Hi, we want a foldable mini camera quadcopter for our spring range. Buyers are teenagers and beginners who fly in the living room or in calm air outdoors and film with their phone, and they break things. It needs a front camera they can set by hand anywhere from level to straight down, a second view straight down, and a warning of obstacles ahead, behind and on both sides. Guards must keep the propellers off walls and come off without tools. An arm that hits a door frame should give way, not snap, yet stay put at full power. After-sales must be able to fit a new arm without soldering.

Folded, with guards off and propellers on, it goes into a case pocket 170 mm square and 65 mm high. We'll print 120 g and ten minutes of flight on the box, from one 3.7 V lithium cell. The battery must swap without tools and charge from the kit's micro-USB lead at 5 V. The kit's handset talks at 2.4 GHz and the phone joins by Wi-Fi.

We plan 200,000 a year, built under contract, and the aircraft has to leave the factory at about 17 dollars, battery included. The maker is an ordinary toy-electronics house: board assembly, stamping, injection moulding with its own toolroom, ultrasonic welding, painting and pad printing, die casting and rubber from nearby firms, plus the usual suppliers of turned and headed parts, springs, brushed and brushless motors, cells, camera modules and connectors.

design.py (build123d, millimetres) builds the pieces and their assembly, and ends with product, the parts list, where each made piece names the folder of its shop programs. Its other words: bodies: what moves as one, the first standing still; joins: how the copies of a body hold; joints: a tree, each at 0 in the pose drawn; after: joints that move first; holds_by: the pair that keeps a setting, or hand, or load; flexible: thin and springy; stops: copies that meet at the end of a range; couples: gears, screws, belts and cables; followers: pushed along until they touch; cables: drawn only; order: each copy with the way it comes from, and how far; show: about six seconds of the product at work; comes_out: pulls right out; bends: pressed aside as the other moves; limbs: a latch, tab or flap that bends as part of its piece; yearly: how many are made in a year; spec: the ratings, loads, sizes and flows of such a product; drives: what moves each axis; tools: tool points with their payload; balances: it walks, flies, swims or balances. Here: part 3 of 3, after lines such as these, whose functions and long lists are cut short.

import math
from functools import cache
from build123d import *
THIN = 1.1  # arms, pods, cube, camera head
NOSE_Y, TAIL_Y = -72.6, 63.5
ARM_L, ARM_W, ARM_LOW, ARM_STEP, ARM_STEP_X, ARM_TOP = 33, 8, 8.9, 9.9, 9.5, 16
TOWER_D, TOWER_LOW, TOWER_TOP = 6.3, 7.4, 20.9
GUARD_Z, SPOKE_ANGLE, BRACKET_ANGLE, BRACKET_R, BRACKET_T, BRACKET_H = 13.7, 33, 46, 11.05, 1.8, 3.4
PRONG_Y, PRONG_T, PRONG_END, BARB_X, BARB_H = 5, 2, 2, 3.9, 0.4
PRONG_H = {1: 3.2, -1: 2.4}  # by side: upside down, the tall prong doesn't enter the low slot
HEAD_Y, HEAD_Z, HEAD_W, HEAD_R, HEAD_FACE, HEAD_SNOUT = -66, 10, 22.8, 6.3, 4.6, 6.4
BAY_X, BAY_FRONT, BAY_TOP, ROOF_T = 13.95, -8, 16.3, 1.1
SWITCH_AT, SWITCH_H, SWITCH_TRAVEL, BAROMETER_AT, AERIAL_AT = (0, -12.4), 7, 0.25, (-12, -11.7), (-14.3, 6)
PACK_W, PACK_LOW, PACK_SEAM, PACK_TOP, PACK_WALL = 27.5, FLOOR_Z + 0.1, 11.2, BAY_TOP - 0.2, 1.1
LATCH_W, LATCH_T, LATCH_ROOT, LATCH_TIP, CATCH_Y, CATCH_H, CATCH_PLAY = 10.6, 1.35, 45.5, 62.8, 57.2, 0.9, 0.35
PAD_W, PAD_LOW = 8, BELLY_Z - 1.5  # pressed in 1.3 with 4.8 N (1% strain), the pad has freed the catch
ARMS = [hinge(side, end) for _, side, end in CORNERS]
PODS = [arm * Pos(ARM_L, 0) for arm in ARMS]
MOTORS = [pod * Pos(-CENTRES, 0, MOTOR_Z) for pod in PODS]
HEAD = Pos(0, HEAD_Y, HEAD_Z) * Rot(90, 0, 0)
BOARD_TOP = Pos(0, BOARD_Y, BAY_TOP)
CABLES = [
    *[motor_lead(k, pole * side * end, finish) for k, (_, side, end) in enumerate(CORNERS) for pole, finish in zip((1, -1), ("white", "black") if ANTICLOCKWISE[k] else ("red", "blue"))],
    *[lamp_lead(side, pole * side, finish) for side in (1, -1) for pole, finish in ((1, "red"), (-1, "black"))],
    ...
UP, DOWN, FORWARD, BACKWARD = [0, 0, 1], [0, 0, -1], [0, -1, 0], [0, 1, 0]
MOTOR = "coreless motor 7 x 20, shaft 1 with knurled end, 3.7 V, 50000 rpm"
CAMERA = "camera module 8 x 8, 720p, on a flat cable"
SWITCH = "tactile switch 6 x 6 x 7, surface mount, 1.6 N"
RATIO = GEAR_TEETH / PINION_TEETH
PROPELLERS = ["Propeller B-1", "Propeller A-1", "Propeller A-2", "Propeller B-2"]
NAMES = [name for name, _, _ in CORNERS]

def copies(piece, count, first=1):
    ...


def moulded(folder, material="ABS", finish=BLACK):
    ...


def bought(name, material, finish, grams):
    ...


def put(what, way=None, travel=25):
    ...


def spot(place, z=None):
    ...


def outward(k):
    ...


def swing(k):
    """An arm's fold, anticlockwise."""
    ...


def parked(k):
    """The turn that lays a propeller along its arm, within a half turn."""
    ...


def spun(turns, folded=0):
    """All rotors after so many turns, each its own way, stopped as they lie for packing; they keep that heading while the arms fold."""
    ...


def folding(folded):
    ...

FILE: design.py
def arm_steps(k):
    n = k + 1
    return [
        {"group": f"motor {n}", "steps": [put([f"Motor can-{n}", f"Motor shaft-{n}"]), put(f"Pinion-{n}", DOWN, 8)]},
        {"group": f"shaft {n}", "steps": [put(f"Main gear-{n}"), put(f"Rotor shaft-{n}", UP, 8), put(f"Thrust washer-{n}", UP, 30)]},
        {"group": f"arm {n}", "steps": [put(f"Arm-{n}"), put(f"Bush-{n}", DOWN, 10), put(f"Bush-{n + 4}", UP, 15), put(f"@motor {n}", DOWN, 30), put(f"@shaft {n}", DOWN, 30),
                                        put(f"Propeller sleeve-{n}", UP, 15), put(f"Pod cover-{n}", DOWN, 10), put([f"Pod screw-{n}", f"Pod screw-{n + 4}"], DOWN, 10)]},
    ]


def prong(k, hand):
    """A guard's prong as a limb. The bracket bends with it and takes four fifths of the barb's travel"""
    root, half = 8.8, PRONG_H[hand] / 2 + 0.2
    low, high = sorted([hand * (PRONG_Y - PRONG_T / 2 - 0.2), hand * (PRONG_Y + PRONG_T / 2 + BARB_H + 0.2)])
    return {"name": f"{NAMES[k]} prong {'A' if hand > 0 else 'B'}", "of": f"Guard-{k + 1}", "box": [[PRONG_END - 0.2, low, GUARD_Z - half], [root, high, GUARD_Z + half]],
            "at": spot(PODS[k] * Pos(root, hand * PRONG_Y, GUARD_Z)), "axis": [0, 0, hand], "range": [0, 4.4]}


PRONGS = [(k, prong(k, hand)) for k in range(4) for hand in (1, -1)]
LATCH_LIFT, GUARD_PULL, SHOW_TURNS = 5.4, 14, 6  # at LATCH_LIFT the pad is flush with the belly

product = {
    "name": "Q8 folding camera quadcopter with obstacle sensor",
    "yearly": 200000,
    "balances": True,
    "pieces": {
        "Top shell": moulded("top_shell", finish="#ff6f1e plastic"),
        "Bottom shell": moulded("bottom_shell"),
        "Bay roof": moulded("bay_roof"),
        "Nose trim": moulded("nose_trim", finish="#dedee4 paint"),
        "Tail lens": moulded("tail_lens", "PC", "clear"),
        "Arm": moulded("arm"),
        "Detent leaf": {**moulded("detent_leaf", "acetal (POM)"), "flexible": True},
        "Pod cover": moulded("pod_cover"),
        "Pinion": moulded("pinion", "PA6", "white plastic"),
        "Main gear": moulded("main_gear", "acetal (POM)", "white plastic"),
        "Rotor shaft": {"folder": "rotor_shaft", "material": "stainless steel 420", "finish": "stainless steel"},
        "Propeller sleeve": moulded("propeller_sleeve", "acetal (POM)", "white plastic"),
        "Propeller A": moulded("propeller_a", "PP"),
        "Propeller B": moulded("propeller_b", "PP"),
        "Guard": moulded("guard", "PP"),
        "Camera front": moulded("camera_front"),
        "Camera back": moulded("camera_back"),
        "Lens ring": moulded("lens_ring", finish="#dedee4 plastic"),
        "Plinth": moulded("plinth"),
        "Cube base": moulded("cube_base"),
        "Cube cap": moulded("cube_cap"),
        "Battery tray": moulded("battery_tray"),
        "Battery lid": moulded("battery_lid"),
        "Flight board": {"folder": "flight_board", "material": "FR4", "finish": "green"},
        "Infrared board": {"folder": "infrared_board", "material": "FR4", "finish": "black"},
        "Motor can": bought(MOTOR, "steel, nickel plated", "nickel", 3.5),
        "Motor shaft": bought(MOTOR, "stainless steel", "steel", 0.18),
        "Bush": bought("sintered bush 1.5 x 4 x 2, oil-filled", "sintered bronze", "bronze", 0.15),
        "Thrust washer": bought("nylon washer 1.6 x 3.5 x 0.25", "PA6", "white plastic", 0.003),
        "Friction ring": {"bought": "ORING 3.5x1"},
        "Head lamp": bought("3 mm white LED, 3 V 15 mA", "epoxy", "clear", 0.1),
        "Tail lamp": bought("3 mm red LED, 2 V 15 mA", "epoxy", "red plastic", 0.1),
        "Camera module": bought(CAMERA, "PC", "black plastic", 0.4),
        "Camera lens": bought(CAMERA, "glass", "#40203c plastic", 0.01),
        "Video board": bought("Wi-Fi video module for two cameras, 3.7 V 1 W, 20 x 28", "FR4", "#1d4f8c plastic", 2.2),
        "Power plug": bought("battery plug, 2 pins, angled, for boards, 10 A", "PA6", "black plastic", 0.8),
        "Power socket": bought("battery socket, 2 poles, flanged, 10 A", "PA6", "black plastic", 0.5),
        "Switch body": bought(SWITCH, "PA6", "black plastic", 0.25),
        "Switch button": bought(SWITCH, "acetal (POM)", "grey plastic", 0.05),
        "Barometer foam": bought("self-adhesive open-cell foam cap 5.6 x 5.6 x 3", "foam", "black foam", 0.005),
        "Two-pole socket": bought("wire-to-board socket 1.2 mm, 2 poles, 2.5 A (Pico-EZmate 78171-0002)", "PA6", "black plastic", 0.03),
        "Two-pole plug": bought("keyed crimp plug 1.2 mm, 2 poles, 2.5 A (Pico-EZmate 78172-0002)", "PA6", "white plastic", 0.03),
        "Three-pole socket": bought("wire-to-board socket 1.2 mm, 3 poles, 2 A (Pico-EZmate 78171-0003)", "PA6", "black plastic", 0.04),
        "Three-pole plug": bought("keyed crimp plug 1.2 mm, 3 poles, 2 A (Pico-EZmate 78172-0003)", "PA6", "white plastic", 0.04),
        "Four-pole socket": bought("wire-to-board socket 1.2 mm, 4 poles, 2 A (Pico-EZmate 78171-0004)", "PA6", "black plastic", 0.05),
        "Four-pole plug": bought("keyed crimp plug 1.2 mm, 4 poles, 2 A (Pico-EZmate 78172-0004)", "PA6", "white plastic", 0.05),
        "Five-pole socket": bought("wire-to-board socket 1.2 mm, 5 poles, 2 A (Pico-EZmate 78171-0005)", "PA6", "black plastic", 0.06),
        "Five-pole plug": bought("keyed crimp plug 1.2 mm, 5 poles, 2 A (Pico-EZmate 78172-0005)", "PA6", "white plastic", 0.06),
        "Infrared emitter": bought("3 mm infrared LED 940 nm, 1.3 V 20 mA, legs bent", "epoxy", "#20202c plastic", 0.1),
        "Infrared receiver": bought("infrared receiver 38 kHz, top view, 3 V", "epoxy", "black plastic", 0.3),
        "Cell": bought("lithium pouch cell 802446, 3.7 V, 0.85 Ah, 15 C, 48 long with its protection board and thermistor", "cell in aluminium foil", "aluminium", 19),
        "Cell tape": bought("double-sided foam tape 16 x 36 x 0.5", "foam", "white foam", 0.05),
        "Charging board": bought("lithium charging module with micro USB socket, thermistor input and thermal fold-back, 5 V 0.6 A", "FR4", "green", 0.8),
        **{name: {"bought": "TAPPING 1.7x6"} for name in ("Hinge screw", "Shell screw", "Board screw", "Plinth screw")},
        "Cube screw": {"bought": "TAPPING 1.7x10"},
        "Battery screw": {"bought": "TAPPING 1.4x5"},
        **{name: {"bought": "TAPPING 1.4x4"} for name in ("Pod screw", "Propeller screw", "Video screw", "Camera screw")},
    },
    "bodies": {
        "body": ["Bottom shell-1", "Top shell-1"],
        **{f"{name} arm": [f"Arm-{n}", f"Pod cover-{n}", f"Pod screw-{n}", f"Pod screw-{n + 4}", f"Motor can-{n}", f"Bush-{n}", f"Bush-{n + 4}"] for n, name in enumerate(NAMES, 1)},
        **{f"{name} rotor": [f"Rotor shaft-{n}", f"Main gear-{n}", f"Thrust washer-{n}", f"Propeller sleeve-{n}", PROPELLERS[n - 1], f"Propeller screw-{n}"] for n, name in enumerate(NAMES, 1)},
        **{f"{name} motor": [f"Motor shaft-{n}", f"Pinion-{n}"] for n, name in enumerate(NAMES, 1)},
        **{f"{name} guard": [f"Guard-{n}"] for n, name in enumerate(NAMES, 1)},
        "camera head": ["Camera front-1", "Camera back-1", "Lens ring-1", "Camera module-1", "Camera lens-1", *copies("Camera screw", 2), *copies("Friction ring", 2)],
        "battery": ["Battery tray-1", "Battery lid-1", "Cell-1", "Cell tape-1", "Charging board-1", "Four-pole socket-4", "Four-pole plug-4", "Power socket-1", *copies("Battery screw", 3)],
        "switch button": ["Switch button-1"],
    },
    "joins": [
        *[[a, b, "press"] for n in range(1, 5) for a, b in ((f"Motor can-{n}", f"Arm-{n}"), (f"Bush-{n}", f"Arm-{n}"), (f"Bush-{n + 4}", f"Arm-{n}"),
                                                            (f"Pinion-{n}", f"Motor shaft-{n}"), (f"Main gear-{n}", f"Rotor shaft-{n}"), (f"Propeller sleeve-{n}", f"Rotor shaft-{n}"))],
        *[[lamp_copy, "Nose trim-1", "glue"] for lamp_copy in copies("Head lamp", 2)], ["Tail lamp-1", "Tail lens-1", "glue"],
        ["Lens ring-1", "Camera front-1", "glue"],
        ["Camera module-1", "Camera front-1", "glue"], ["Camera module-2", "Bottom shell-1", "glue"],
        *[[part, "Flight board-1", "solder"] for part in ["Power plug-1", "Switch body-1", *copies("Two-pole socket", 4), *copies("Three-pole socket", 3), "Four-pole socket-1", "Five-pole socket-1"]],
        *[[part, "Infrared board-1", "solder"] for part in ["Four-pole socket-2", "Infrared receiver-1", *copies("Infrared emitter", 4)]],
        ["Four-pole socket-3", "Video board-1", "solder"], ["Four-pole socket-4", "Charging board-1", "solder"], ["Barometer foam-1", "Flight board-1", "glue"],
        # the plugs snap into their sockets by small locks of their own, and pull out again
        *[[f"{size} plug-{n}", f"{size} socket-{n}", "press"] for size, count in (("Two-pole", 4), ("Three-pole", 3), ("Four-pole", 4), ("Five-pole", 1)) for n in range(1, count + 1)],
        ["Cell tape-1", "Battery tray-1", "glue"], ["Cell-1", "Cell tape-1", "glue"],
    ],
    "joints": [
        *[{"name": f"{name} fold", "type": "hinge", "on": "body", "moves": f"{name} arm", "at": spot(ARMS[k], ARM_LOW), "axis": UP, "range": sorted([0, swing(k)]),
           "after": {f"{name} guard": GUARD_PULL, **{f"{other} rotor": parked(j) for j, other in enumerate(NAMES)}}, "holds_by": [f"Detent leaf-{k + 1}", f"Arm-{k + 1}"]} for k, name in enumerate(NAMES)],
        *[{"name": f"{name} rotor", "type": "hinge", "on": f"{name} arm", "moves": f"{name} rotor", "at": spot(PODS[k], TOWER_TOP), "axis": UP} for k, name in enumerate(NAMES)],
        *[{"name": f"{name} motor", "type": "hinge", "on": f"{name} arm", "moves": f"{name} motor", "at": spot(MOTORS[k]), "axis": UP} for k, name in enumerate(NAMES)],
        *[{"name": f"{name} guard", "type": "slide", "on": "body", "moves": f"{name} guard", "at": spot(PODS[k], GUARD_Z), "axis": outward(k), "range": [0, GUARD_PULL], "comes_out": True,
           "holds_by": [f"Guard-{k + 1}", f"Arm-{k + 1}"]} for k, name in enumerate(NAMES)],
        {"name": "camera tilt", "type": "hinge", "on": "body", "moves": "camera head", "at": spot(HEAD), "axis": [1, 0, 0], "range": [0, 90], "holds_by": ["Friction ring-1", "Bottom shell-1"]},
        {"name": "battery", "type": "slide", "on": "body", "moves": "battery", "at": [0, TAIL_Y, PACK_SEAM], "axis": BACKWARD, "range": [0, TAIL_Y - BAY_FRONT + 1], "comes_out": True,
         "after": {"battery latch": LATCH_LIFT}, "holds_by": ["battery latch", "Bottom shell-1"]},
        {"name": "switch", "type": "slide", "on": "body", "moves": "switch button", "at": spot(BOARD_TOP * Pos(*SWITCH_AT, SWITCH_H)), "axis": DOWN, "range": [0, SWITCH_TRAVEL]},
    ],
    "limbs": [
        *[limb for _, limb in PRONGS],
        {"name": "battery latch", "of": "Battery tray-1", "box": [[-LATCH_W / 2 - 0.3, LATCH_ROOT, PAD_LOW - 0.2], [LATCH_W / 2 + 0.3, LATCH_TIP + 0.3, PACK_LOW + LATCH_T + 0.1]],
         "at": [0, LATCH_ROOT, PACK_LOW + LATCH_T / 2], "axis": [1, 0, 0], "range": [0, LATCH_LIFT]},
    ],
    "followers": [{"joint": limb["name"], "between": [limb["name"], f"Arm-{k + 1}"], "toward": -1} for k, limb in PRONGS],
    "bends": [[f"Detent leaf-{n}", f"Arm-{n}"] for n in range(1, 5)],
    "stops": [
        *[{"joint": f"{name} fold", "at": at, "between": [f"Arm-{k + 1}", "Bottom shell-1"]} for k, name in enumerate(NAMES) for at in (0, swing(k))],
        *[{"joint": f"{name} guard", "at": 0, "between": [f"Guard-{n}", f"Arm-{n}"]} for n, name in enumerate(NAMES, 1)],
        {"joint": "camera tilt", "at": 0, "between": ["Camera front-1", "Nose trim-1"]}, {"joint": "camera tilt", "at": 90, "between": ["Camera front-1", "Bottom shell-1"]},
        {"joint": "battery", "at": 0, "between": ["Battery tray-1", "Bottom shell-1"]},
    ],
    "couples": [{"follows": f"{name} motor", "drive": f"{name} rotor", "ratio": -RATIO, "between": [f"Pinion-{n}", f"Main gear-{n}"]} for n, name in enumerate(NAMES, 1)],
    # the motor gives 0.7 mN m an ampere over the 0.12 A of its own friction: 1.4 A for good and 2 A at the controller's limit, through 5 : 1 at 92%.
    # A propeller hovers at 6,400 rpm with 2.7 mN m; at full throttle, less the 0.07 V of shunt and main switch, it lifts 43 g at 3.7 V, and 47 g, at 7,800 rpm, on a full cell
    "drives": [{"joint": f"{name} rotor", "by": [f"Motor can-{n}", f"Motor shaft-{n}"], "rated": 0.004, "peak": 0.006, "speed": 7800 * 6} for n, name in enumerate(NAMES, 1)],

    "tools": [{"on": "Lens ring-1", "at": [0, HEAD_Y - HEAD_SNOUT - THIN, HEAD_Z], "payload_kg": 0}],
    "cables": CABLES,
    "order": [
        *[step for k in range(4) for step in arm_steps(k)],
        {"group": "camera head", "steps": [put("Camera front-1"), put(["Camera module-1", "Camera lens-1"], BACKWARD, 12), put("Lens ring-1", FORWARD, 8), put("Camera back-1", BACKWARD, 10),
                                           put(copies("Camera screw", 2), BACKWARD, 12), put("Friction ring-1", [1, 0, 0], 5), put("Friction ring-2", [-1, 0, 0], 5)]},
        {"group": "nose", "steps": [put("Nose trim-1"), put(copies("Head lamp", 2), BACKWARD, 10)]},
        {"group": "tail", "steps": [put("Tail lens-1"), put("Tail lamp-1", FORWARD, 10)]},
        {"group": "video", "steps": [put("Video board-1"), put("Four-pole socket-3", UP, 8), put("Four-pole plug-3", UP, 8)]},
        {"group": "flight board", "steps": [put("Flight board-1"), put([*copies("Two-pole socket", 4), *copies("Three-pole socket", 3), "Four-pole socket-1", "Five-pole socket-1", "Barometer foam-1"], UP, 8),
                                            put(["Switch body-1", "Switch button-1"], UP, 8), put("Power plug-1", DOWN, 8)]},
        {"group": "infrared board", "steps": [put("Infrared board-1"), put("Four-pole socket-2", DOWN, 8), put(copies("Infrared emitter", 4), UP, 8), put("Infrared receiver-1", UP, 12), put("Four-pole plug-2", DOWN, 8)]},
        {"group": "cube", "steps": [put("Cube cap-1"), put("@infrared board", DOWN, 18), put("Cube base-1", DOWN, 12), put("Plinth-1", DOWN, 10), put(copies("Cube screw", 2), DOWN, 22)]},
        {"group": "top", "steps": [put("Top shell-1"), put("@cube", UP, 10), put(copies("Plinth screw", 2), DOWN, 28)]},
        {"group": "charger", "steps": [put("Charging board-1"), put("Four-pole socket-4", UP, 8)]},
        {"group": "battery", "steps": [put("Battery tray-1"), put("Cell tape-1", UP, 12), put(["Cell-1", "Power socket-1"], UP, 12), put("@charger", UP, 10), put("Four-pole plug-4", UP, 8), put("Battery lid-1", UP, 10),
                                       put(copies("Battery screw", 3), DOWN, 12)]},
        put("Bottom shell-1"),
        put(["Camera module-2", "Camera lens-2"], UP), put("@video", UP), put(copies("Video screw", 2), UP),
        put("@camera head", UP), put("@nose", UP),
        *[put(f"@arm {n}", UP) for n in range(1, 5)], put(copies("Detent leaf", 4), UP, 15),
        put("@flight board", UP), put("Bay roof-1", UP), put(copies("Board screw", 4), UP),
        put([*copies("Two-pole plug", 4), *copies("Three-pole plug", 3), "Four-pole plug-1", "Five-pole plug-1"], UP, 15), put("@tail", UP, 15),
        put("@top", UP, 30), put([*copies("Hinge screw", 4), *copies("Shell screw", 4)], DOWN),
        put(PROPELLERS, UP, 20), put(copies("Propeller screw", 4), UP, 12),
        *[put(f"Guard-{k + 1}", outward(k), 15) for k in range(4)],
        put("@battery", BACKWARD, 80),
    ],
    "show": [
        {"light": True, "seconds": 0.3},
        {"move": {**spun(SHOW_TURNS / 2), "camera tilt": 90}, "seconds": 1.3, "steady": True},
        {"move": {**spun(SHOW_TURNS), "camera tilt": 0}, "seconds": 1.3, "steady": True},
        {"move": {f"{name} guard": GUARD_PULL for name in NAMES}, "seconds": 0.5},
        {"move": folding(1), "seconds": 1.3},
        {"move": folding(0), "seconds": 1.3},
        {"move": {f"{name} guard": 0 for name in NAMES}, "seconds": 0.5},
    ],
    "spec": {"grams": 120, "volts": 3.7, "watts": 13.5, "run_hours": 0.17},
}
